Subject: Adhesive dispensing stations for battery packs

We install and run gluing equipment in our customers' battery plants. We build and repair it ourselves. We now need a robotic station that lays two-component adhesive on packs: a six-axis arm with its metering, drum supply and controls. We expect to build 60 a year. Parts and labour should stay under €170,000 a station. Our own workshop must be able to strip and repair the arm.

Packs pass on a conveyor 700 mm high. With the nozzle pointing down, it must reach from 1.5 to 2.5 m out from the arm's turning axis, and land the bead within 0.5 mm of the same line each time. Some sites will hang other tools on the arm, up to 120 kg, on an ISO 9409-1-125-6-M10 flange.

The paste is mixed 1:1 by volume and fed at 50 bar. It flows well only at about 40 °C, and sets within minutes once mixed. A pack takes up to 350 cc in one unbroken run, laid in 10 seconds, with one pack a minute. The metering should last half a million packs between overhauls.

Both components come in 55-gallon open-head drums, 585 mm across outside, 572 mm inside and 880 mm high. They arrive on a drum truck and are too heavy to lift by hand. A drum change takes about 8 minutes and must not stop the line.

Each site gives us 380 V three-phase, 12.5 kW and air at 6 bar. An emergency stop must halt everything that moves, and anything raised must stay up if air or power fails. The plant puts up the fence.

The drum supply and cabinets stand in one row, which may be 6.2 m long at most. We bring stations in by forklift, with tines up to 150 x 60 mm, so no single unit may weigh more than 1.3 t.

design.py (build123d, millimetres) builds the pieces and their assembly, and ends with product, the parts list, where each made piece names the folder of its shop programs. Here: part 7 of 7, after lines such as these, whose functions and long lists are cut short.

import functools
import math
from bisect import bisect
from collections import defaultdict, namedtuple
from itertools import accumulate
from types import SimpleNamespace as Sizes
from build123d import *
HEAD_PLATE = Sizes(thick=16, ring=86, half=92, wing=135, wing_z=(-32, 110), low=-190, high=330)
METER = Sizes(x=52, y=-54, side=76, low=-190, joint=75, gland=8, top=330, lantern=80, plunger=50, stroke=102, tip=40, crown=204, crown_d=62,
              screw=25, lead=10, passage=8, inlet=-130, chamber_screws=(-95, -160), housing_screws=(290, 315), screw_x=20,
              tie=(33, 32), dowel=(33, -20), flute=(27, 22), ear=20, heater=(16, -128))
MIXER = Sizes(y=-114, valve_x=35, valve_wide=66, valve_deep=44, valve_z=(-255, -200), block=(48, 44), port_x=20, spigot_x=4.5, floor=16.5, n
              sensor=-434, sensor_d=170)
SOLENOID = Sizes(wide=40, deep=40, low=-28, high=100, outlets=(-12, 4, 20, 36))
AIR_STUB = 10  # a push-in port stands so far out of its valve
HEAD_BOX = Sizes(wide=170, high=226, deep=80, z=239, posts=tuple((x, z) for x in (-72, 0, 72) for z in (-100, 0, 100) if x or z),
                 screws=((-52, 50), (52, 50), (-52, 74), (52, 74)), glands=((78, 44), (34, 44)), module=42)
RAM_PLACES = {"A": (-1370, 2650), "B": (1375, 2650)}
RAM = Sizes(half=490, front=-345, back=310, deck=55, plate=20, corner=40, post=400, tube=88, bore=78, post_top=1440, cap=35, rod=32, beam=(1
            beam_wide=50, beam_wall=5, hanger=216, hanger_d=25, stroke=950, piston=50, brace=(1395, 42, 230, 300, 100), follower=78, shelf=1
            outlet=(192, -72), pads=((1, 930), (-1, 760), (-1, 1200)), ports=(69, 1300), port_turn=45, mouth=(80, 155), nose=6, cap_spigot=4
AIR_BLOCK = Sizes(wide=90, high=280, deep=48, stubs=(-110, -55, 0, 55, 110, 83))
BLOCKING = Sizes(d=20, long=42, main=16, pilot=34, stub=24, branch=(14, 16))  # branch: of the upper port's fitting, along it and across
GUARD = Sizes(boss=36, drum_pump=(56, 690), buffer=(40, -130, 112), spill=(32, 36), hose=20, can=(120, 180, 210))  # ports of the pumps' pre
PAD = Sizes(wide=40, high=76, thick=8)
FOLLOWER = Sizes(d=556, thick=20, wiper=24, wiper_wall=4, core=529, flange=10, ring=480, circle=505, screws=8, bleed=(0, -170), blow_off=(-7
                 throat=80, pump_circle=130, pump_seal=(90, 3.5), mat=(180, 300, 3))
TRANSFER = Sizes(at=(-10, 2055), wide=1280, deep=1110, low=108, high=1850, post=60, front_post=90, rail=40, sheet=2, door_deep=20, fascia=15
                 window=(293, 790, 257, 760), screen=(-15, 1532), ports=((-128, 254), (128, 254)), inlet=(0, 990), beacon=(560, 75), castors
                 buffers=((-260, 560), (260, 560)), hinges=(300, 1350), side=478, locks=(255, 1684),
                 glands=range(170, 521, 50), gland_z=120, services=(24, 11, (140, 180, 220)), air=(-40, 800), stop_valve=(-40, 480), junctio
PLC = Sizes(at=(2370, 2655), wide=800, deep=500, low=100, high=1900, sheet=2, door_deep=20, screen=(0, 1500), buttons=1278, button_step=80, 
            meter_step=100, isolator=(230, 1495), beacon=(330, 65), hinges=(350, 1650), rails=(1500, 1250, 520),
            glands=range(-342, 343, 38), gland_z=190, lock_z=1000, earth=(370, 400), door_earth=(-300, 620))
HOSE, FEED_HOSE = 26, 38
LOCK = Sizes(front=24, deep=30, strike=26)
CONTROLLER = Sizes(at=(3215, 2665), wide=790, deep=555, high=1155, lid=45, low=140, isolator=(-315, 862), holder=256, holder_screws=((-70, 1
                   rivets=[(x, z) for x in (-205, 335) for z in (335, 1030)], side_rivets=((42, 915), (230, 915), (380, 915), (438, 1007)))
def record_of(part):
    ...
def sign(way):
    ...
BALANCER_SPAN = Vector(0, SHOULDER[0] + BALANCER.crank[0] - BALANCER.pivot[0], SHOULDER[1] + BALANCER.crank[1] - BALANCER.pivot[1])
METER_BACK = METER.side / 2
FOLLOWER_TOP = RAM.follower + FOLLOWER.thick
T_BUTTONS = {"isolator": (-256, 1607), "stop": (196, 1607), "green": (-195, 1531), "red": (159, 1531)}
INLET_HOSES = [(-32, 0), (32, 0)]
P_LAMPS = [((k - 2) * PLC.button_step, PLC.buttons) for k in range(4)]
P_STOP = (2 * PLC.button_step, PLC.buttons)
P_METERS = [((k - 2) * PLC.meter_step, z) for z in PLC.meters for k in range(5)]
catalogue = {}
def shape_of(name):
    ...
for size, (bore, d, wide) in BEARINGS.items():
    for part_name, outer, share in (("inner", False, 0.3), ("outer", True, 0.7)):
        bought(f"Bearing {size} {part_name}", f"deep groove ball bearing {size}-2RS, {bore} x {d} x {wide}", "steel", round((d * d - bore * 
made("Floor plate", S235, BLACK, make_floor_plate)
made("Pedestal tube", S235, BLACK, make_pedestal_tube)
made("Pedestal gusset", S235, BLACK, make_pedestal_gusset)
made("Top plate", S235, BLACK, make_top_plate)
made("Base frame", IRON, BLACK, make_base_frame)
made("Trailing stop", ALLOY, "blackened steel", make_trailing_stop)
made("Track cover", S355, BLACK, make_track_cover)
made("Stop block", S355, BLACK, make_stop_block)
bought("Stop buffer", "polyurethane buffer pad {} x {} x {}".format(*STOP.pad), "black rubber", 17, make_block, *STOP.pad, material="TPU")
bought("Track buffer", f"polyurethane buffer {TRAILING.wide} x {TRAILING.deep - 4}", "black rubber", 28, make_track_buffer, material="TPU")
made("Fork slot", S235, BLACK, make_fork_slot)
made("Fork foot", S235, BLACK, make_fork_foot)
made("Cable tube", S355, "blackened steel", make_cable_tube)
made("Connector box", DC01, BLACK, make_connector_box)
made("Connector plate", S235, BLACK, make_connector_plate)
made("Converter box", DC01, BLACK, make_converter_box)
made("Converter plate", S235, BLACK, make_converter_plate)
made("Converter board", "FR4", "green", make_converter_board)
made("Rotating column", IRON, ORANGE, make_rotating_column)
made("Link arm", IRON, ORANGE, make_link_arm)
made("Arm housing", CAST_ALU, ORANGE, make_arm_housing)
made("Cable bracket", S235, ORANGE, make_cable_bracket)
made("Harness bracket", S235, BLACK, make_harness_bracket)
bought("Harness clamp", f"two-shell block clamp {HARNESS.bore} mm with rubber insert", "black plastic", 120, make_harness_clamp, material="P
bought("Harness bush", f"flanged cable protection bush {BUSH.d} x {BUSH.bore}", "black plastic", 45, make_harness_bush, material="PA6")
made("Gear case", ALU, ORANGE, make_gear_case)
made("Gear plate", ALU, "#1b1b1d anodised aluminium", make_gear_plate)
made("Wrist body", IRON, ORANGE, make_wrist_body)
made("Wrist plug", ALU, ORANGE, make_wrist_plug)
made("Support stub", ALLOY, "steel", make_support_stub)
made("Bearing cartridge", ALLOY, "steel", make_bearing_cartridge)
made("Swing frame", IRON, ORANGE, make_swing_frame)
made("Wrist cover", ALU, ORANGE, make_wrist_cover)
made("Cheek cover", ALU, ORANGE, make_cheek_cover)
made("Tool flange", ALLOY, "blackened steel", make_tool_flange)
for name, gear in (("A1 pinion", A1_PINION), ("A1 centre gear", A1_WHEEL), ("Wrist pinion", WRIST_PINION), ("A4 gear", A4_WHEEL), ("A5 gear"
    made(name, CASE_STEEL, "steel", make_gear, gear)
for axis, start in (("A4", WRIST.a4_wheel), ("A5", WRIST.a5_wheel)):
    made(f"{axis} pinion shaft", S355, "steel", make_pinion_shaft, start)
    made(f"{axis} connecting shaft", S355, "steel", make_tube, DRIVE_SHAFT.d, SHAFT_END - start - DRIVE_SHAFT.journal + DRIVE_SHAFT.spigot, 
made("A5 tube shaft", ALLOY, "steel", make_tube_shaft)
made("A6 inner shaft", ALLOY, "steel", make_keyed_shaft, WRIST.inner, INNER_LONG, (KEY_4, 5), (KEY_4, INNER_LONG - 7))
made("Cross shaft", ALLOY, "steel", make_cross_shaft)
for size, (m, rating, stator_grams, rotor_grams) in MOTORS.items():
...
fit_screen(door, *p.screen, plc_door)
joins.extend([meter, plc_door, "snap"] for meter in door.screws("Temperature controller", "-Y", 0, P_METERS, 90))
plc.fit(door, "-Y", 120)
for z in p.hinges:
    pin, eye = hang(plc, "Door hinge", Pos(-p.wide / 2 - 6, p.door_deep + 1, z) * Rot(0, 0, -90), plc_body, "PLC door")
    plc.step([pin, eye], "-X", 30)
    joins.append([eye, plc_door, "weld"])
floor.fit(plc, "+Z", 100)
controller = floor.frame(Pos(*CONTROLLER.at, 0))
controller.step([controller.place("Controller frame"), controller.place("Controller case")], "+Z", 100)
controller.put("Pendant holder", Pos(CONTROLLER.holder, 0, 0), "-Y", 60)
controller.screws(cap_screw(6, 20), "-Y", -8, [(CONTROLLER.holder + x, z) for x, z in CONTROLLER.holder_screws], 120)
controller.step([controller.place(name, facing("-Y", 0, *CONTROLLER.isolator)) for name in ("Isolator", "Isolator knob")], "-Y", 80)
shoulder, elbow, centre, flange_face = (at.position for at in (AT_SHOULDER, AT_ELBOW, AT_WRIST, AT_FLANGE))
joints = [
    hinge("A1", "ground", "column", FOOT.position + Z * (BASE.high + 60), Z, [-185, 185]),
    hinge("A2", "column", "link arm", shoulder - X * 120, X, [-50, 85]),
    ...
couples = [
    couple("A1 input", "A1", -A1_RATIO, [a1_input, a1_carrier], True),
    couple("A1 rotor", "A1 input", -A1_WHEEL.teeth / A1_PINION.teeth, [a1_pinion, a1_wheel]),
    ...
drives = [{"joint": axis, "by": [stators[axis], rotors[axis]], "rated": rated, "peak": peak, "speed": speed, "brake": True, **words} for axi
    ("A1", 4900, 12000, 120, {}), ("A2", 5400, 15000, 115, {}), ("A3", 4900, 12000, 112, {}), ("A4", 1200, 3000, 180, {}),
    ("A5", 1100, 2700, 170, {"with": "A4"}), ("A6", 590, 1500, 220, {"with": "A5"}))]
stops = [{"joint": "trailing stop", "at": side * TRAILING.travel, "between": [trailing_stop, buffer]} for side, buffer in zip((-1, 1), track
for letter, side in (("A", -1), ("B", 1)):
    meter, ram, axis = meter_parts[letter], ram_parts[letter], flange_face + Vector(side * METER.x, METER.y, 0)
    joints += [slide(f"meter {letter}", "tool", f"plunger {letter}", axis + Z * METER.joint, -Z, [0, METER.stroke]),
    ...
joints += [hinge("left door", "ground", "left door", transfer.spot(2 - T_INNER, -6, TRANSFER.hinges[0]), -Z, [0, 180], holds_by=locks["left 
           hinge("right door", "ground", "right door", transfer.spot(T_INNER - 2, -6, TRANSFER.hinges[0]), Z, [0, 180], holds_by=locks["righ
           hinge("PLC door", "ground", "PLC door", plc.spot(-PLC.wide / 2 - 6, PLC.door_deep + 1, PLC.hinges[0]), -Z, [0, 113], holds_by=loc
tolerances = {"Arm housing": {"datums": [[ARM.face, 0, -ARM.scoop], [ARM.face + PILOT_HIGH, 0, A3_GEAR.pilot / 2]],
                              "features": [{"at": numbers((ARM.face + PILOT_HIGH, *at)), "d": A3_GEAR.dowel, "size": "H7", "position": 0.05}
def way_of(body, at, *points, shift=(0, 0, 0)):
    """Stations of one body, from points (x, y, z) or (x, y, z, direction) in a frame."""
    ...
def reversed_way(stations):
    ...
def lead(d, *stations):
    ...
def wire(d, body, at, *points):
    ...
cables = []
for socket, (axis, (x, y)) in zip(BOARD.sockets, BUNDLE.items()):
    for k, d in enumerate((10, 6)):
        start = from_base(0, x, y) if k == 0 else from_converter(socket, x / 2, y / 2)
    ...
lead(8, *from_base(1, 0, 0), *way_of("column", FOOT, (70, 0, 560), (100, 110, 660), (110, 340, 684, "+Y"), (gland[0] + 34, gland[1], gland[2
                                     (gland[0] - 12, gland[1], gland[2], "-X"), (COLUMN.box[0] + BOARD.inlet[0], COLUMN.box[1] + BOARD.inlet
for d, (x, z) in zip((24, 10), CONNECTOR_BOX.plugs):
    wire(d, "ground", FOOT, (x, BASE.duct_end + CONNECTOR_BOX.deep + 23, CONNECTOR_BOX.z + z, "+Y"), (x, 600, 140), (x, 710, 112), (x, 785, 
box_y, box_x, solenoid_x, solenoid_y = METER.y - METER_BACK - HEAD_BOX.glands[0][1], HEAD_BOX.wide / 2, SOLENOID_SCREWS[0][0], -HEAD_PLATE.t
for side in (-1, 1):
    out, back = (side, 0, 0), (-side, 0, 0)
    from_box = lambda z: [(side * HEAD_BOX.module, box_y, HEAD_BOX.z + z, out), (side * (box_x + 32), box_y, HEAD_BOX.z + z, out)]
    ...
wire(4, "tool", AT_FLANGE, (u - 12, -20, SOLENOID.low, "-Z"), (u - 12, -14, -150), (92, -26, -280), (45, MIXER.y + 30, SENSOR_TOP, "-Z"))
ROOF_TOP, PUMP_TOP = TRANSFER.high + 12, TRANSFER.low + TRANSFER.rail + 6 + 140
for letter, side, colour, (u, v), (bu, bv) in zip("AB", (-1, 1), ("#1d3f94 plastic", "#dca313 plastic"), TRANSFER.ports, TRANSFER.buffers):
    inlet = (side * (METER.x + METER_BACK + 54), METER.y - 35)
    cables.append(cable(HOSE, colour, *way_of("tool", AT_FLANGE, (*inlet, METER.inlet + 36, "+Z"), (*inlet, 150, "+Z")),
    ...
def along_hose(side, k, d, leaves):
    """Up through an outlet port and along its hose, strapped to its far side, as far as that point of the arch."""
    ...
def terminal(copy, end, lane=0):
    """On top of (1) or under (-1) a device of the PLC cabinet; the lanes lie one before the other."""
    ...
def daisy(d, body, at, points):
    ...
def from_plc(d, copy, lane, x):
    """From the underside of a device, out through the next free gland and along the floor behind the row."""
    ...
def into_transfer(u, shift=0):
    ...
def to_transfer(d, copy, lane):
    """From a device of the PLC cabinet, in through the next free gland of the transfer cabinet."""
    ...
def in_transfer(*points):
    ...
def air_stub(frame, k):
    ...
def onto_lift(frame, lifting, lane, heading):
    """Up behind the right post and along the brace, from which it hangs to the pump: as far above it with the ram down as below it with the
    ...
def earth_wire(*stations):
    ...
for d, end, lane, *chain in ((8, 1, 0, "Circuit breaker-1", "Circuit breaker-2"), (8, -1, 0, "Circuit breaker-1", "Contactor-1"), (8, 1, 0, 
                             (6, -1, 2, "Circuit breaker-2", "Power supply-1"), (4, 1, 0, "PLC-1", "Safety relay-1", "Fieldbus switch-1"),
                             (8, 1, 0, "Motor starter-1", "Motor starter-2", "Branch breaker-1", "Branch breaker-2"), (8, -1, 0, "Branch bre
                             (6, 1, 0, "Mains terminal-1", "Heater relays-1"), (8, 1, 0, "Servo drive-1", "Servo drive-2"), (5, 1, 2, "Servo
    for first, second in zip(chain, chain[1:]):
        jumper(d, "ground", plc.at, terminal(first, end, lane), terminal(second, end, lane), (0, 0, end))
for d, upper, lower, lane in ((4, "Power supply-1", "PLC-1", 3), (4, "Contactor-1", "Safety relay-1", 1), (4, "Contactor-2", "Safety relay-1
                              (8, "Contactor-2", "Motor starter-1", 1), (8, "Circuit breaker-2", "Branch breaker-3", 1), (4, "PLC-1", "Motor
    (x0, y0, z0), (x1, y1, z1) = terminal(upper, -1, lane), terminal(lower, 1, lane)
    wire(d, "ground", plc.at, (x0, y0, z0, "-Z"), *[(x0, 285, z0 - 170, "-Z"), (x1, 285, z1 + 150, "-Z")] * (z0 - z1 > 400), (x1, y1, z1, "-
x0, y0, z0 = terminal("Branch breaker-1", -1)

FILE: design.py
wire(8, "ground", plc.at, (x0, y0, z0, "-Z"), (x0, 390, z0 - 60, "-Y"), (x0, 320, z0 + 40, "+Z"), (-20, 360, 660), (*terminal("Servo drive-1", -1, 2), "+Z"))
isolator = (PLC.wide / 2 - 40, *PLC.isolator)
wire(10, "ground", plc.at, (*terminal("Mains terminal-1", 1, 2), "+Z"), (270, isolator[1], isolator[2] - 110, "+Z"), (*isolator, "+X"))
wire(8, "ground", plc.at, (*isolator, "-X"), (200, 300, 1660, "-X"), (-140, 420, 1680, "-X"), (*terminal("Circuit breaker-1", 1, 2), "-Z"))
wire(4, "ground", plc.at, (*PLC.beacon, PLC.high - 14, "-Z"), (250, 250, 1400, "-Z"), (-60, 380, 1380, "-X"), (*terminal("PLC-1", 1, 2), "-Z"))
wire(4, "ground", plc.at, (*terminal("Power supply-1", -1, 4), "-Z"), (300, 300, 1200), (PLC.wide / 2 - 25, LOCK.front + PAD.wide, PLC.lock_z, "-Y"))
for copy, target, d in (("PLC-1", (PLC.screen[0], 40, PLC.screen[1]), 6), ("Safety relay-1", (P_STOP[0], 40, P_STOP[1]), 4)):
    lead(d, *way_of("ground", plc.at, (*terminal(copy, -1), "-Z"), (-280, 380, 1080 - 4 * d, "-X"), (-360, 120, 1150 - 4 * d, "+Z")),
         *way_of("PLC door", plc.at, (-290, 110, 1380 + 4 * d, "+X"), (target[0] - 60, 110, target[2], "+X"), (*target, "-Y")))
lead(10, *way_of("ground", plc.at, (*terminal("Heater relays-1", 1, 3), "+Z"), (-60, 270, 690, "-X"), (-360, 130, 800, "+Z")),
     *way_of("PLC door", plc.at, (-280, 130, PLC.meters[1], "+X"), (P_METERS[5][0], 60, PLC.meters[1], "-Y")))
earth_wire(*way_of("ground", plc.at, (*terminal("Mains terminal-1", -1, 1), "-Z"), (300, 420, PLC.earth[1], "+X"), (PLC.earth[0], PLC.deep - PLC.sheet - 16, PLC.earth[1], "+Y")))
earth_wire(*way_of("ground", plc.at, (*terminal("Mains terminal-1", -1, 4), "-Z"), (0, 250, 380, "-X"), (-360, 120, 450, "+Z")),
           *way_of("PLC door", plc.at, (PLC.door_earth[0], 70, PLC.door_earth[1], "-Y"), (PLC.door_earth[0], PLC.sheet + 16, PLC.door_earth[1], "-Y")))
daisy(4, "PLC door", plc.at, [(PLC.screen[0] - 100, 40, PLC.screen[1] - 80), *[(x, 24, z) for x, z in P_LAMPS], (P_METERS[4][0], 60, PLC.meters[0])])
daisy(8, "PLC door", plc.at, [(x, 60, z) for x, z in P_METERS[4::-1] + P_METERS[5:]])

for k, (letter, (x, y)) in enumerate(RAM_PLACES.items()):
    frame, lifting, switch_x = ram_parts[letter].frame.at, f"lift {letter}", -RAM.post - RAM.tube / 2 - 23
    behind_post = lambda lane: way_of("ground", frame, (372 - 8 * lane, 420, 60), (372 - 8 * lane, 250, 260), (372 - 8 * lane, 92 + 8 * lane, 560, "+Z"))
    (face, level), (along, out) = GUARD.drum_pump, GUARD.spill
    lead(10, *from_plc(10, f"Motor starter-{k + 1}", 2, x + 460), *behind_post(0), *onto_lift(frame, lifting, 0, "-Z"),
         *way_of(lifting, frame, (15, 135, 850, "+X"), (50, 120, 900, "+Z"), (50, 115, RAM.shelf, "+Z"), (50, 76, RAM.shelf + 45, "-Y")))
    lead(7, *from_plc(7, "Heater relays-1", 1 + k, x + 480), *behind_post(1), *onto_lift(frame, lifting, 1, "-Z"), *way_of(lifting, frame, (-42, 120, FOLLOWER_TOP + FOLLOWER.mat[2], "-Z")))
    lead(5, *from_plc(5, f"Motor starter-{k + 1}", 4, x + 500), *behind_post(2), *onto_lift(frame, lifting, 2, "-Z"),
         *way_of(lifting, frame, (-85, 0, 800), (-30, -face - 100, level + 40), (0, -face - 60, level, "+Y")))
    wire(GUARD.hose, lifting, frame, (0, face + along, level - out + 10, "-Z"), (0, face + along, level - 90, "-Z"), (*FOLLOWER.spill, 300, "-Z"), (*FOLLOWER.spill, FOLLOWER_TOP + 36, "-Z"))
    (_, low), (_, high) = RAM.pads[1:]
    wire(4, "ground", frame, (switch_x, 0, high - 42, "-Z"), (switch_x, 0, low + 42, "-Z"))
    lead(4, *from_plc(4, "PLC-1", 1 + k, x - 250), *way_of("ground", frame, (switch_x + 10, 440, 20), (switch_x, 310, RAM.deck + 4, "-Y"), (switch_x, 10, 200, "+Z"), (switch_x, 0, low - 42, "+Z")))
    block, under_brace, block_x = frame * RAM_PADS[0], RAM.brace[0] - RAM.brace[1] / 2 - 5, RAM.post + RAM.tube / 2 + PAD.thick + AIR_BLOCK.deep / 2
    port = lambda side, z: way_of("ground", frame * post_place(side), *[(0, RAM.tube / 2 + out, z, "-Y") for out in (45, 20)])
    leaving = lambda n, way: air_stub(block, n) + way_of("ground", frame, (block_x - 12 * n, 105, RAM.pads[0][1] + AIR_BLOCK.stubs[n] + 50 * sign(way), way))
    down_to = lambda side, out, z: way_of("ground", frame * post_place(side), *[(0, RAM.tube / 2 + out, level, "-Z") for level in (z, RAM.ports[0] + BLOCKING.stub)])
    foot = lambda side: way_of("ground", frame, (side * 385, 62, 640, "-Z")) + down_to(side, BLOCKING.main, 300)
    over = lambda v: way_of("ground", frame, (392 + v, 64, 1280, "+Z"), (350 + v, 118, under_brace, (-2, 5, 0)), (235, RAM.brace[2] + v, under_brace, "-X"), (-235, RAM.brace[2] + v, under_brace, "-X"))
    lead(8, *leaving(1, "-Z"), *foot(1))
    lead(8, *leaving(2, "+Z"), *way_of("ground", frame, (315, 85, RAM.ports[1] - 36, "+Z")), *port(1, RAM.ports[1]))
    lead(8, *leaving(3, "+Z"), *over(5), *way_of("ground", frame, (-355, 118, under_brace, (-2, -5, 0)), (-392, 64, 1280, "-Z")), *foot(-1))
    lead(8, *leaving(4, "+Z"), *over(-5), *way_of("ground", frame, (-295, 130, 1335)), *port(-1, RAM.ports[1]))
    lead(8, *leaving(5, "+Z"), *onto_lift(frame, lifting, 3, "-Z"), *way_of(lifting, frame, (*FOLLOWER.blow_off, FOLLOWER_TOP + 36, "-Z")))
    for side in (-1, 1):
        lead(4, *way_of("ground", frame * post_place(side), (0, RAM.tube / 2 + BLOCKING.branch[0], RAM.ports[1] - BLOCKING.branch[1], "-Z")), *down_to(side, BLOCKING.pilot, RAM.ports[1] - 200))
    side, v = 2 * k - 1, TRANSFER.deep + 70 + 12 * k
    lead(8, *air_stub(transfer.at * T_STOP, 2 + k), *in_transfer((80 - 20 * k, v, 340, "-Z"), (80 - 20 * k, v, 120, "-Z"), (side * 200 + 70, v, 4, (side, 0, 0))),
         *way_of("ground", frame, (block_x - side * 140, 560, 4, (side, 0, 0)), (block_x, 400, 110, "-Y"), (block_x, 260, 300, "+Z")), *reversed_way(leaving(0, "-Z")))
lead(12, *air_stub(transfer.at * T_AIR, 2), *in_transfer((120, TRANSFER.deep + 60, 700, "-Z"), (120, TRANSFER.deep + 110, 130, "-Z"), (120, TRANSFER.deep + 500, 6, "+Y")))

lead(10, *air_stub(transfer.at * T_AIR, 3), *in_transfer((75, TRANSFER.deep + 32, 640, "-Z")), *reversed_way(air_stub(transfer.at * T_STOP, 1)))
lead(6, *from_plc(6, "Safety relay-1", 3, TRANSFER.at[0] + 160), *in_transfer((TRANSFER.stop_valve[0], TRANSFER.deep + 150, 130, "+Z"), (TRANSFER.stop_valve[0], TRANSFER.deep + 32, TRANSFER.stop_valve[1] - 80, "+Z")))
fascia_at = {name: (x, 40 if name in ("isolator", "stop") else 24, z) for name, (x, z) in T_BUTTONS.items()}
screen_at = lambda du, dv=0: (TRANSFER.screen[0] + du, 40, TRANSFER.screen[1] + dv)
to_fascia = lambda x, y, z: in_transfer((x / 4, 920, 1400, "+Z"), (x, y + 160, z, "-Y"), (x, y, z, "-Y"))
junction = lambda du, end: (TRANSFER.junction[0] + du, TRANSFER.deep - TRANSFER.sheet - PAD.thick - 25, TRANSFER.junction[1] + 70 * end)
lead(10, *to_transfer(10, "Branch breaker-2", 2), *to_fascia(*fascia_at["isolator"]))
lead(8, *to_transfer(8, "PLC-1", 4), *to_fascia(*screen_at(0)))
lead(6, *to_transfer(6, "Safety relay-1", 2), *to_fascia(*fascia_at["stop"]))
lead(13, *to_transfer(13, "Heater relays-1", 4), *in_transfer((*junction(0, -1), "+Z")))
daisy(4, "ground", transfer.at, [fascia_at["green"], screen_at(0), fascia_at["red"]])
wire(4, "ground", transfer.at, (*fascia_at["red"], "+Y"), (400, 140, 1660), (TRANSFER.beacon[0] - 20, TRANSFER.beacon[1] + 25, TRANSFER.high - 14, "+Z"))
earth_wire(*in_transfer((*fascia_at["isolator"], "+Y"), (-298, 80, TRANSFER.earth[1], "-X"), (TRANSFER.earth[0], TRANSFER.sheet + 16, TRANSFER.earth[1], "-Y")))
for k, (side, (bu, bv), (pu, pv)) in enumerate(zip((-1, 1), TRANSFER.buffers, TRANSFER.ports)):
    pump_z = TRANSFER.low + TRANSFER.rail + 6
    wire(8, "ground", transfer.at, (*fascia_at["isolator"], "+Y"), (bu - 30, 330, 1540), (bu - 20, bv, pump_z + 1250, "-Z"))
    wire(5, "ground", transfer.at, (*screen_at(side * 90), "+Y"), (bu / 4, 380, 1540), (bu + 20, bv, pump_z + 1250, "-Z"))
    wire(4, "ground", transfer.at, (*screen_at(side * 30, -70), "+Y"), (side * 30, 160, 1300, "-Z"), (side * 30, 160, 260, "-Z"), (side * TRANSFER.lock_x, LOCK.front + PAD.high, pump_z + 23, "-Y"))
    wire(7, "ground", transfer.at, (*junction(side * 40, -1), "-Z"), (side * 120, bv + 80, 700), (bu - side * 55, bv, 560, (side, 0, 0)))
    wire(7, "ground", transfer.at, (*junction(side * 80, 1), "+Z"), (side * 100, TRANSFER.inlet[1] + 20, ROOF_TOP - 140), (side * (INLET_HOSES[1][0] + 19), TRANSFER.inlet[1], ROOF_TOP - 80, (-side, 0, 0)))
    wire(7, "ground", transfer.at, (*junction(side * 60, 1), "+Z"), (side * 170, 800, ROOF_TOP - 130, "-Y"), (pu + 50, pv + 80, ROOF_TOP - 80), (pu + HOSE / 2, pv, ROOF_TOP - 80, "-X"))
    (face, port_y, port_z), (along, out), (_, can_high, can_x) = GUARD.buffer, GUARD.spill, GUARD.can
    buffer = transfer.at * Pos(bu, bv, pump_z)
    wire(4, "ground", buffer, (-face - 36, port_y, port_z, "-X"), (-face - 70, port_y + 20, port_z + 80, "+Z"), (-90, -20, 1040, "+Z"), (-55, -20, 1100, "+X"))
    wire(GUARD.hose, "ground", buffer, (face + along, port_y, port_z + out - 10, "+Z"), ((face + along + can_x) / 2, port_y, can_high + 70, "+X"), (can_x, port_y, can_high - 40, "-Z"))
    under_port = in_transfer((side * 60, 800, 1450, "+Z"))
    lead(9, *to_transfer(9, f"Servo drive-{k + 1}", 0), *under_port, *along_hose(side, 1, 9, 2),
         *way_of("tool", AT_FLANGE, *[(side * METER.x, METER.y + y, METER.top + METER.lantern + 120, "-Y") for y in (80, 44)]))
    source = to_transfer(8, "Fieldbus switch-1", 1) + under_port if side < 0 else in_transfer((*junction(20, 1), "+Z"), (110, 760, 1600, "-Y"))
    z = HEAD_BOX.z + HEAD_BOX.glands[0][0]
    lead(8, *source, *along_hose(side, 0, 8, 1), *way_of("tool", AT_FLANGE, (side * 134 - 19, -62, 405), (side * 158, box_y + 16, z + 38, "-Z"), (side * (box_x + 32), box_y, z, (-side, 0, 0)), (side * HEAD_BOX.module, box_y, z, (-side, 0, 0))))
    lead(6, *air_stub(transfer.at * T_AIR, k), *in_transfer((TRANSFER.glands[0] + 3.5 * side, TRANSFER.deep + 110, 600, "-Z"), (TRANSFER.glands[0] + 3.5 * side, TRANSFER.deep + 110, 300, "-Z")),
         *into_transfer(TRANSFER.glands[0], 3.5 * side), *under_port, *along_hose(side, 2, 6, 0),
         *way_of("tool", AT_FLANGE, *[(side * solenoid_x, -HEAD_PLATE.thick - 7, SOLENOID.high + z, "-Z") for z in (90, AIR_STUB)]))

to_controller = lambda x: way_of("ground", controller.at, (x, CONTROLLER.deep + 160, 160, "+Z"), (x, CONTROLLER.deep, 300, "-Y"))
lead(6, *from_plc(6, "Safety relay-1", 4, CONTROLLER.at[0] - 340), *to_controller(-200))
lead(6, *from_plc(6, "Fieldbus switch-1", 2, CONTROLLER.at[0] - 300), *to_controller(-160))
lead(13, *from_plc(13, "Mains terminal-1", 3, CONTROLLER.at[0]))
lead(13, *way_of("ground", controller.at, (0, CONTROLLER.deep + 420, 6.5, "-Y")), *to_controller(0))


flows = [{"of": "adhesive", "bar": 50, "in": numbers(flange_face + Vector(side * (METER.x + METER_BACK + 54), METER.y - 35, METER.inlet + 30)),
          "out": numbers(flange_face + Vector(0, MIXER.y, MIXER.tip + 4)), "bore": 3} for side in (-1, 1)]


def copies(name):
    return [at * shape_of(name) for at in places[name]]

def entry(name):
    words, threads = catalogue[name][2], record_of(shape_of(name)).threads
    return {**words, "threads": threads} if threads and "grams" in words else words


if __name__ == "__main__":
    assembly = Compound(children=[
        *copies("Floor plate"),  # Floor plate
        *copies("Pedestal tube"),  # Pedestal tube
        *copies("Pedestal gusset"),  # Pedestal gusset
        *copies("Top plate"),  # Top plate
        *copies("Base pin"),  # Base pin
        *copies("Diamond pin"),  # Diamond pin
        *copies("Rotating column"),  # Rotating column
        *copies("A1 reducer case"),  # A1 reducer case
        *copies("A1 reducer carrier"),  # A1 reducer carrier
        *copies("A1 reducer input"),  # A1 reducer input
        *copies("Key 8x7x26"),  # Key 8x7x26
        *copies("A1 centre gear"),  # A1 centre gear
        *copies("Diamond pin 12x30"),  # Diamond pin 12x30
        *copies("Gauge cartridge"),  # Gauge cartridge
        *copies("Screw M12x45"),  # Screw M12x45
        *copies("Base frame"),  # Base frame
        *copies("Cable tube"),  # Cable tube
        *copies("Track buffer"),  # Track buffer
        *copies("Trailing stop"),  # Trailing stop
        *copies("Track cover"),  # Track cover
        *copies("Screw M10x25"),  # Screw M10x25
        *copies("Screw M16x60"),  # Screw M16x60
        *copies("Shaft seal 110x130"),  # Shaft seal 110x130
        *copies("Screw M20x50"),  # Screw M20x50
        *copies("Fork foot"),  # Fork foot
        *copies("Fork slot"),  # Fork slot
        *copies("Screw M12x30"),  # Screw M12x30
        *copies("Connector plate"),  # Connector plate
        *copies("Spacer M5x178"),  # Spacer M5x178
        *copies("Connector box"),  # Connector box
        *copies("Base socket"),  # Base socket
        *copies("Socket nut"),  # Socket nut
        *copies("Button screw M5x10"),  # Button screw M5x10
        *copies("Oil plug"),  # Oil plug
        *copies("Gear oil plug"),  # Gear oil plug
        *copies("Stop block"),  # Stop block
        *copies("Stop buffer"),  # Stop buffer
        *copies("Screw M16x100"),  # Screw M16x100
        *copies("Large motor housing"),  # Large motor housing
        *copies("Large stator"),  # Large stator
        *copies("Large motor shaft"),  # Large motor shaft
        *copies("Large rotor"),  # Large rotor
        *copies("Bearing 6206 inner"),  # Bearing 6206 inner
        *copies("Bearing 6206 outer"),  # Bearing 6206 outer
        *copies("Bearing 6205 inner"),  # Bearing 6205 inner
        *copies("Bearing 6205 outer"),  # Bearing 6205 outer
        *copies("Large motor back"),  # Large motor back
        *copies("Large wave spring"),  # Large wave spring
        *copies("Large motor shield"),  # Large motor shield
        *copies("Screw M6x30"),  # Screw M6x30
        *copies("Shaft seal 30x42"),  # Shaft seal 30x42
        *copies("Large brake hub"),  # Large brake hub
        *copies("Large brake"),  # Large brake
        *copies("Screw M4x50"),  # Screw M4x50
        *copies("Resolver rotor"),  # Resolver rotor
        *copies("Large motor cap"),  # Large motor cap
        *copies("Resolver stator"),  # Resolver stator
        *copies("Motor socket"),  # Motor socket
        *copies("Screw M4x12"),  # Screw M4x12
        *copies("Screw M6x100"),  # Screw M6x100
        *copies("O-ring 113x3.5"),  # O-ring 113x3.5
        *copies("Key 8x7x40"),  # Key 8x7x40
        *copies("A1 pinion"),  # A1 pinion
        *copies("Screw M12x40"),  # Screw M12x40
        *copies("Converter plate"),  # Converter plate
        *copies("Spacer M5x98"),  # Spacer M5x98
        *copies("Spacer M3x10"),  # Spacer M3x10
        *copies("Converter board"),  # Converter board
        *copies("Screw M3x6"),  # Screw M3x6
        *copies("Converter box"),  # Converter box
        *copies("Cable grommet"),  # Cable grommet
        *copies("Cable gland"),  # Cable gland
        *copies("Ring nut"),  # Ring nut
        *copies("Link arm"),  # Link arm
        *copies("A2 reducer case"),  # A2 reducer case
        *copies("A2 reducer carrier"),  # A2 reducer carrier
        *copies("Painted screw M12x50"),  # Painted screw M12x50
        *copies("A3 reducer case"),  # A3 reducer case
        *copies("A3 reducer carrier"),  # A3 reducer carrier
        *copies("Diamond pin 16x40"),  # Diamond pin 16x40
        *copies("Harness bush"),  # Harness bush
        *copies("Screw M16x70"),  # Screw M16x70
        *copies("A2 reducer input"),  # A2 reducer input
        *copies("Balancer tube"),  # Balancer tube
        *copies("Balancer cap"),  # Balancer cap
        *copies("Rod end"),  # Rod end
        *copies("Balancer rod"),  # Balancer rod
        *copies("O-ring 20x2.5"),  # O-ring 20x2.5
        *copies("Balancer piston"),  # Balancer piston
        *copies("Screw M16x40"),  # Screw M16x40
        *copies("Balancer piston seal"),  # Balancer piston seal
        *copies("Guide band"),  # Guide band
        *copies("O-ring 63x3.5"),  # O-ring 63x3.5
        *copies("Balancer gland"),  # Balancer gland
        *copies("Balancer rod seal"),  # Balancer rod seal
        *copies("Seal retainer"),  # Seal retainer
        *copies("Screw M6x65"),  # Screw M6x65
        *copies("Rod wiper 40"),  # Rod wiper 40
        *copies("Accumulator"),  # Accumulator
        *copies("Pressure gauge"),  # Pressure gauge
        *copies("Burst disc"),  # Burst disc
        *copies("Balancer pin"),  # Balancer pin
        *copies("Pin lock screw"),  # Pin lock screw
        *copies("Harness bracket"),  # Harness bracket
        *copies("Screw M8x20"),  # Screw M8x20
        *copies("Harness clamp"),  # Harness clamp
        *copies("Screw M6x20"),  # Screw M6x20
        *copies("Arm housing"),  # Arm housing
        *copies("Screw M16x50"),  # Screw M16x50
        *copies("A3 reducer input"),  # A3 reducer input
        *copies("Cable bracket"),  # Cable bracket
        *copies("Screw M8x16"),  # Screw M8x16
        *copies("Wrist body"),  # Wrist body
        *copies("A4 reducer case"),  # A4 reducer case
        *copies("A4 reducer carrier"),  # A4 reducer carrier
        *copies("A4 reducer input"),  # A4 reducer input
        *copies("Diamond pin 8x20"),  # Diamond pin 8x20
        *copies("Painted screw M10x40"),  # Painted screw M10x40
        *copies("Key 5x5x14"),  # Key 5x5x14
        *copies("A4 gear"),  # A4 gear
        *copies("Bearing 6806 inner"),  # Bearing 6806 inner
        *copies("Bearing 6806 outer"),  # Bearing 6806 outer
        *copies("A5 tube shaft"),  # A5 tube shaft
        *copies("A5 gear"),  # A5 gear
        *copies("Bearing 6801 inner"),  # Bearing 6801 inner
        *copies("Bearing 6801 outer"),  # Bearing 6801 outer
        *copies("Setting ring 30x2"),  # Setting ring 30x2
        *copies("Key 5x5x12"),  # Key 5x5x12
        *copies("A5 bevel pinion"),  # A5 bevel pinion
        *copies("Gear case"),  # Gear case
        *copies("Gear plate"),  # Gear plate
        *copies("O-ring 196.5x3.5"),  # O-ring 196.5x3.5
        *copies("Shaft seal 15x24"),  # Shaft seal 15x24
        *copies("Bearing 6002 inner"),  # Bearing 6002 inner
        *copies("Bearing 6002 outer"),  # Bearing 6002 outer
        *copies("A4 pinion shaft"),  # A4 pinion shaft
        *copies("A4 connecting shaft"),  # A4 connecting shaft
        *copies("Spline stub"),  # Spline stub
        *copies("Circlip"),  # Circlip
        *copies("Wrist pinion"),  # Wrist pinion
        *copies("A5 pinion shaft"),  # A5 pinion shaft
        *copies("A5 connecting shaft"),  # A5 connecting shaft
        *copies("Small motor housing"),  # Small motor housing
        *copies("Small stator"),  # Small stator
        *copies("Small motor shaft"),  # Small motor shaft
        *copies("Small rotor"),  # Small rotor
        *copies("Bearing 6202 inner"),  # Bearing 6202 inner
        *copies("Bearing 6202 outer"),  # Bearing 6202 outer
        *copies("Bearing 6201 inner"),  # Bearing 6201 inner
        *copies("Bearing 6201 outer"),  # Bearing 6201 outer
        *copies("Small motor back"),  # Small motor back
        *copies("Small wave spring"),  # Small wave spring
        *copies("Small motor shield"),  # Small motor shield
        *copies("Screw M4x20"),  # Screw M4x20
        *copies("Shaft seal 15x27"),  # Shaft seal 15x27
        *copies("Small brake hub"),  # Small brake hub
        *copies("Small brake"),  # Small brake
        *copies("Screw M4x30"),  # Screw M4x30
        *copies("Small motor cap"),  # Small motor cap
        *copies("Screw M4x70"),  # Screw M4x70
        *copies("Inner coupling"),  # Inner coupling
        *copies("A6 inner shaft"),  # A6 inner shaft
        *copies("Key 4x4x8"),  # Key 4x4x8
        *copies("Screw M6x25"),  # Screw M6x25
        *copies("A6 bevel pinion"),  # A6 bevel pinion
        *copies("Wrist plug"),  # Wrist plug
        *copies("Swing frame"),  # Swing frame
        *copies("Support stub"),  # Support stub
        *copies("O-ring 40.1x2.5"),  # O-ring 40.1x2.5
        *copies("Cross shaft"),  # Cross shaft
        *copies("Setting ring 15x12.5"),  # Setting ring 15x12.5
        *copies("A6 bevel wheel"),  # A6 bevel wheel
        *copies("Bearing cartridge"),  # Bearing cartridge
        *copies("O-ring 36.1x2.5"),  # O-ring 36.1x2.5
        *copies("Bearing 6815 inner"),  # Bearing 6815 inner
        *copies("Bearing 6815 outer"),  # Bearing 6815 outer
        *copies("Screw M5x25"),  # Screw M5x25
        *copies("Setting ring 15x8"),  # Setting ring 15x8
        *copies("Cheek pulley"),  # Cheek pulley
        *copies("Cheek belt"),  # Cheek belt
        *copies("Tensioner hub"),  # Tensioner hub
        *copies("Tensioner roller"),  # Tensioner roller
        *copies("Screw M6x35"),  # Screw M6x35
        *copies("Cheek cover"),  # Cheek cover
        *copies("Screw M4x16"),  # Screw M4x16
        *copies("A5 reducer case"),  # A5 reducer case
        *copies("A5 reducer carrier"),  # A5 reducer carrier
        *copies("A5 reducer input"),  # A5 reducer input
        *copies("A5 bevel wheel"),  # A5 bevel wheel
        *copies("Diamond pin 10x24"),  # Diamond pin 10x24
        *copies("Screw M10x70"),  # Screw M10x70
        *copies("Screw M8x35"),  # Screw M8x35
        *copies("Wrist cover"),  # Wrist cover
        *copies("A6 reducer case"),  # A6 reducer case
        *copies("A6 reducer carrier"),  # A6 reducer carrier
        *copies("A6 reducer input"),  # A6 reducer input
        *copies("Diamond pin 6x16"),  # Diamond pin 6x16
        *copies("Tool flange"),  # Tool flange
        *copies("Painted screw M8x190"),  # Painted screw M8x190
        *copies("Medium motor housing"),  # Medium motor housing
        *copies("Medium stator"),  # Medium stator
        *copies("Medium motor shaft"),  # Medium motor shaft
        *copies("Medium rotor"),  # Medium rotor
        *copies("Bearing 6204 inner"),  # Bearing 6204 inner
        *copies("Bearing 6204 outer"),  # Bearing 6204 outer
        *copies("Medium motor back"),  # Medium motor back
        *copies("Medium wave spring"),  # Medium wave spring
        *copies("Medium motor shield"),  # Medium motor shield
        *copies("Shaft seal 20x32"),  # Shaft seal 20x32
        *copies("Medium brake hub"),  # Medium brake hub
        *copies("Medium brake"),  # Medium brake
        *copies("Medium motor cap"),  # Medium motor cap
        *copies("Screw M5x75"),  # Screw M5x75
        *copies("Key 6x6x28"),  # Key 6x6x28
        *copies("Shaft coupling"),  # Shaft coupling
        *copies("Tool dowel"),  # Tool dowel
        *copies("Head plate"),  # Head plate
        *copies("Centring ring"),  # Centring ring
        *copies("Screw M10x20"),  # Screw M10x20
        *copies("Drive housing"),  # Drive housing
        *copies("Plunger"),  # Plunger
        *copies("Ball nut"),  # Ball nut
        *copies("Ball screw"),  # Ball screw
        *copies("Thrust bearing flange"),  # Thrust bearing flange
        *copies("Thrust bearing ring"),  # Thrust bearing ring
        *copies("Screw M6x40"),  # Screw M6x40
        *copies("Lock nut"),  # Lock nut
        *copies("Lantern"),  # Lantern
        *copies("Meter servo"),  # Meter servo
        *copies("Meter servo output"),  # Meter servo output
        *copies("Screw M5x16"),  # Screw M5x16
        *copies("Chamber A"),  # Chamber A
        *copies("Packing"),  # Packing
        *copies("Dowel 4x24"),  # Dowel 4x24
        *copies("Gland plate"),  # Gland plate
        *copies("O-ring 9x2"),  # O-ring 9x2
        *copies("Inlet valve A"),  # Inlet valve A
        *copies("Screw M5x35"),  # Screw M5x35
        *copies("Screw M6x45"),  # Screw M6x45
        *copies("Screw M8x30"),  # Screw M8x30
        *copies("Chamber heater"),  # Chamber heater
        *copies("Left solenoid valve"),  # Left solenoid valve
        *copies("Screw M5x50"),  # Screw M5x50
        *copies("Port seal"),  # Port seal
        *copies("Chamber B"),  # Chamber B
        *copies("Inlet valve B"),  # Inlet valve B
        *copies("Solenoid valve"),  # Solenoid valve
        *copies("Manifold"),  # Manifold
        *copies("Screw M6x80"),  # Screw M6x80
        *copies("Pressure sensor"),  # Pressure sensor
        *copies("Short pressure sensor"),  # Short pressure sensor
        *copies("Outlet valve A"),  # Outlet valve A
        *copies("Screw M5x45"),  # Screw M5x45
        *copies("Outlet valve B"),  # Outlet valve B
        *copies("Mixing block"),  # Mixing block
        *copies("Port plug"),  # Port plug
        *copies("Static mixer"),  # Static mixer
        *copies("Mixer sleeve"),  # Mixer sleeve
        *copies("Sensor post"),  # Sensor post
        *copies("Bead sensor"),  # Bead sensor
        *copies("Bead sensor window"),  # Bead sensor window
        *copies("Screw M10x160"),  # Screw M10x160
        *copies("Head box"),  # Head box
        *copies("Lid post"),  # Lid post
        *copies("Terminal module"),  # Terminal module
        *copies("Button screw M5x12"),  # Button screw M5x12
        *copies("Head lid"),  # Head lid
        *copies("Ram deck"),  # Ram deck
        *copies("Long skid"),  # Long skid
        *copies("Short skid"),  # Short skid
        *copies("Anchor tab"),  # Anchor tab
        *copies("Ram post"),  # Ram post
        *copies("Post gusset"),  # Post gusset
        *copies("Ram brace"),  # Ram brace
        *copies("Post pad"),  # Post pad
        *copies("Ram air control"),  # Ram air control
        *copies("Screw M5x20"),  # Screw M5x20
        *copies("Level switch"),  # Level switch
        *copies("Drum stop"),  # Drum stop
        *copies("Drum clamp"),  # Drum clamp
        *copies("Blocking valve"),  # Blocking valve
        *copies("Air fitting"),  # Air fitting
        *copies("Ram rod"),  # Ram rod
        *copies("Beam stud"),  # Beam stud
        *copies("Rod nose"),  # Rod nose
        *copies("Ram piston"),  # Ram piston
        *copies("Ram piston seal"),  # Ram piston seal
        *copies("Stop tube"),  # Stop tube
        *copies("Post cap"),  # Post cap
        *copies("Ram rod seal"),  # Ram rod seal
        *copies("Rod wiper 32"),  # Rod wiper 32
        *copies("Button screw M5x16"),  # Button screw M5x16
        *copies("Drum A"),  # Drum A
        *copies("Follower"),  # Follower
        *copies("Follower heater"),  # Follower heater
        *copies("Wiper core"),  # Wiper core
        *copies("Wiper"),  # Wiper
        *copies("Follower ring"),  # Follower ring
        *copies("Screw M8x80"),  # Screw M8x80
        *copies("Bleed valve"),  # Bleed valve
        *copies("Blow-off valve"),  # Blow-off valve
        *copies("Return fitting"),  # Return fitting
        *copies("Hanger rod"),  # Hanger rod
        *copies("Bonded seal"),  # Bonded seal
        *copies("Screw M10x45"),  # Screw M10x45
        *copies("O-ring 90x3.5"),  # O-ring 90x3.5
        *copies("Pump lower A"),  # Pump lower A
        *copies("Drum relief valve"),  # Drum relief valve
        *copies("Pressure switch"),  # Pressure switch
        *copies("Pump shelf"),  # Pump shelf
        *copies("Pump drive"),  # Pump drive
        *copies("Screw M10x30"),  # Screw M10x30
        *copies("Pump shroud"),  # Pump shroud
        *copies("Screw M6x70"),  # Screw M6x70
        *copies("Crossbeam"),  # Crossbeam
        *copies("Cap nut"),  # Cap nut
        *copies("Level flag"),  # Level flag
        *copies("Ramp bar"),  # Ramp bar
        *copies("Ramp rail"),  # Ramp rail
        *copies("Ramp hinge pin"),  # Ramp hinge pin
        *copies("Ramp hinge eye"),  # Ramp hinge eye
        *copies("Ramp roller"),  # Ramp roller
        *copies("Roller axle"),  # Roller axle
        *copies("Ramp bar plug"),  # Ramp bar plug
        *copies("Crossbeam plug"),  # Crossbeam plug
        *copies("Drum B"),  # Drum B
        *copies("Pump lower B"),  # Pump lower B
        *copies("Transfer floor"),  # Transfer floor
        *copies("Cross rail"),  # Cross rail
        *copies("Side rail"),  # Side rail
        *copies("Front post"),  # Front post
        *copies("Foot plate"),  # Foot plate
        *copies("Rear post"),  # Rear post
        *copies("Fascia"),  # Fascia
        *copies("Earth stud"),  # Earth stud
        *copies("Left door"),  # Left door
        *copies("Door hinge pin"),  # Door hinge pin
        *copies("Door hinge eye"),  # Door hinge eye
        *copies("Guard lock"),  # Guard lock
        *copies("Lock strike"),  # Lock strike
        *copies("Window"),  # Window
        *copies("Right door"),  # Right door
        *copies("Door handle"),  # Door handle
        *copies("Levelling foot"),  # Levelling foot
        *copies("Castor"),  # Castor
        *copies("Buffer pump"),  # Buffer pump
        *copies("Buffer relief valve"),  # Buffer relief valve
        *copies("Catch can"),  # Catch can
        *copies("Touch screen"),  # Touch screen
        *copies("Touch screen glass"),  # Touch screen glass
        *copies("Isolator"),  # Isolator
        *copies("Isolator knob"),  # Isolator knob
        *copies("Stop button"),  # Stop button
        *copies("Stop button knob"),  # Stop button knob
        *copies("Green button"),  # Green button
        *copies("Red button"),  # Red button
        *copies("Roof"),  # Roof
        *copies("Outlet port"),  # Outlet port
        *copies("Outlet grommet"),  # Outlet grommet
        *copies("Inlet port"),  # Inlet port
        *copies("Inlet grommet"),  # Inlet grommet
        *copies("Beacon foot"),  # Beacon foot
        *copies("Green tier"),  # Green tier
        *copies("Amber tier"),  # Amber tier
        *copies("Red tier"),  # Red tier
        *copies("Beacon cap"),  # Beacon cap
        *copies("Side panel"),  # Side panel
        *copies("Service panel"),  # Service panel
        *copies("Cam lock"),  # Cam lock
        *copies("Back panel"),  # Back panel
        *copies("Air service unit"),  # Air service unit
        *copies("Ram stop valve"),  # Ram stop valve
        *copies("Heater junction box"),  # Heater junction box
        *copies("Plinth beam"),  # Plinth beam
        *copies("Plinth side"),  # Plinth side
        *copies("PLC body"),  # PLC body
        *copies("PLC floor"),  # PLC floor
        *copies("PLC roof"),  # PLC roof
        *copies("Screw M6x12"),  # Screw M6x12
        *copies("Plate post"),  # Plate post
        *copies("Mounting plate"),  # Mounting plate
        *copies("DIN rail"),  # DIN rail
        *copies("Button screw M5x8"),  # Button screw M5x8
        *copies("Circuit breaker"),  # Circuit breaker
        *copies("Contactor"),  # Contactor
        *copies("Power supply"),  # Power supply
        *copies("PLC"),  # PLC
        *copies("Safety relay"),  # Safety relay
        *copies("Fieldbus switch"),  # Fieldbus switch
        *copies("Motor starter"),  # Motor starter
        *copies("Branch breaker"),  # Branch breaker
        *copies("Heater relays"),  # Heater relays
        *copies("Mains terminal"),  # Mains terminal
        *copies("Servo drive"),  # Servo drive
        *copies("PLC door"),  # PLC door
        *copies("Temperature controller"),  # Temperature controller
        *copies("Controller frame"),  # Controller frame
        *copies("Controller case"),  # Controller case
        *copies("Pendant holder"),  # Pendant holder
    ])

    product = {
        "name": "Robotic two-component adhesive dispensing station",
        "yearly": 60,
        "pieces": {name: entry(name) for name in places},
        "bodies": dict(bodies),
        "joins": joins,
        "joints": joints,
        "loops": [{"between": ["balancer rod", "link arm"], "at": numbers(AT_BALANCER.position + BALANCER_SPAN), "axis": [1, 0, 0]}],
        "couples": couples,
        "followers": [{"joint": "trailing stop", "between": [trailing_stop, column], "pushed": True}],
        "stops": stops,
        "tolerances": tolerances,
        "drives": drives,
        "tools": [{"on": tool_flange, "at": numbers(flange_face), "payload_kg": 120}],
        "cables": cables,
        "order": order,
        "stands": False,
        "mounted": [floor_plate, *[skid for ram in ram_parts.values() for skid in ram.skids], *transfer_feet, *beams, "Controller frame-1"],
        "show": [{"move": {"A1": 25, "A2": 38, "A3": 10, "A4": 0, "A5": -48, "A6": 0}, "seconds": 1.5},
                 {"move": {"A1": -25, "A2": 38, "A3": 10, "A4": 6, "A5": -48, "A6": -6, "meter A": 50, "meter B": 50}, "seconds": 1.5},
                 {"move": {"A1": -22, "A2": 52, "A3": -14, "A4": 20, "A5": -38, "A6": -30, "meter A": 70, "meter B": 70}, "seconds": 1},
                 {"move": {"A1": 22, "A2": 52, "A3": -14, "A4": -20, "A5": -38, "A6": 30, "meter A": 100, "meter B": 100}, "seconds": 1.5},
                 {"move": {"A1": 0, "A2": 0, "A3": 0, "A4": 0, "A5": 0, "A6": 0, "meter A": 0, "meter B": 0}, "seconds": 1.5}],
        # Mass: the arm's 1070 kg, and an estimate of 1680 kg for pedestal, head, rams and cabinets.
        "spec": {"grams": 2750000, "volts": 380, "watts": 12500, "mates": [[tool_flange, "PCD 125"]], "flows": flows},
    }
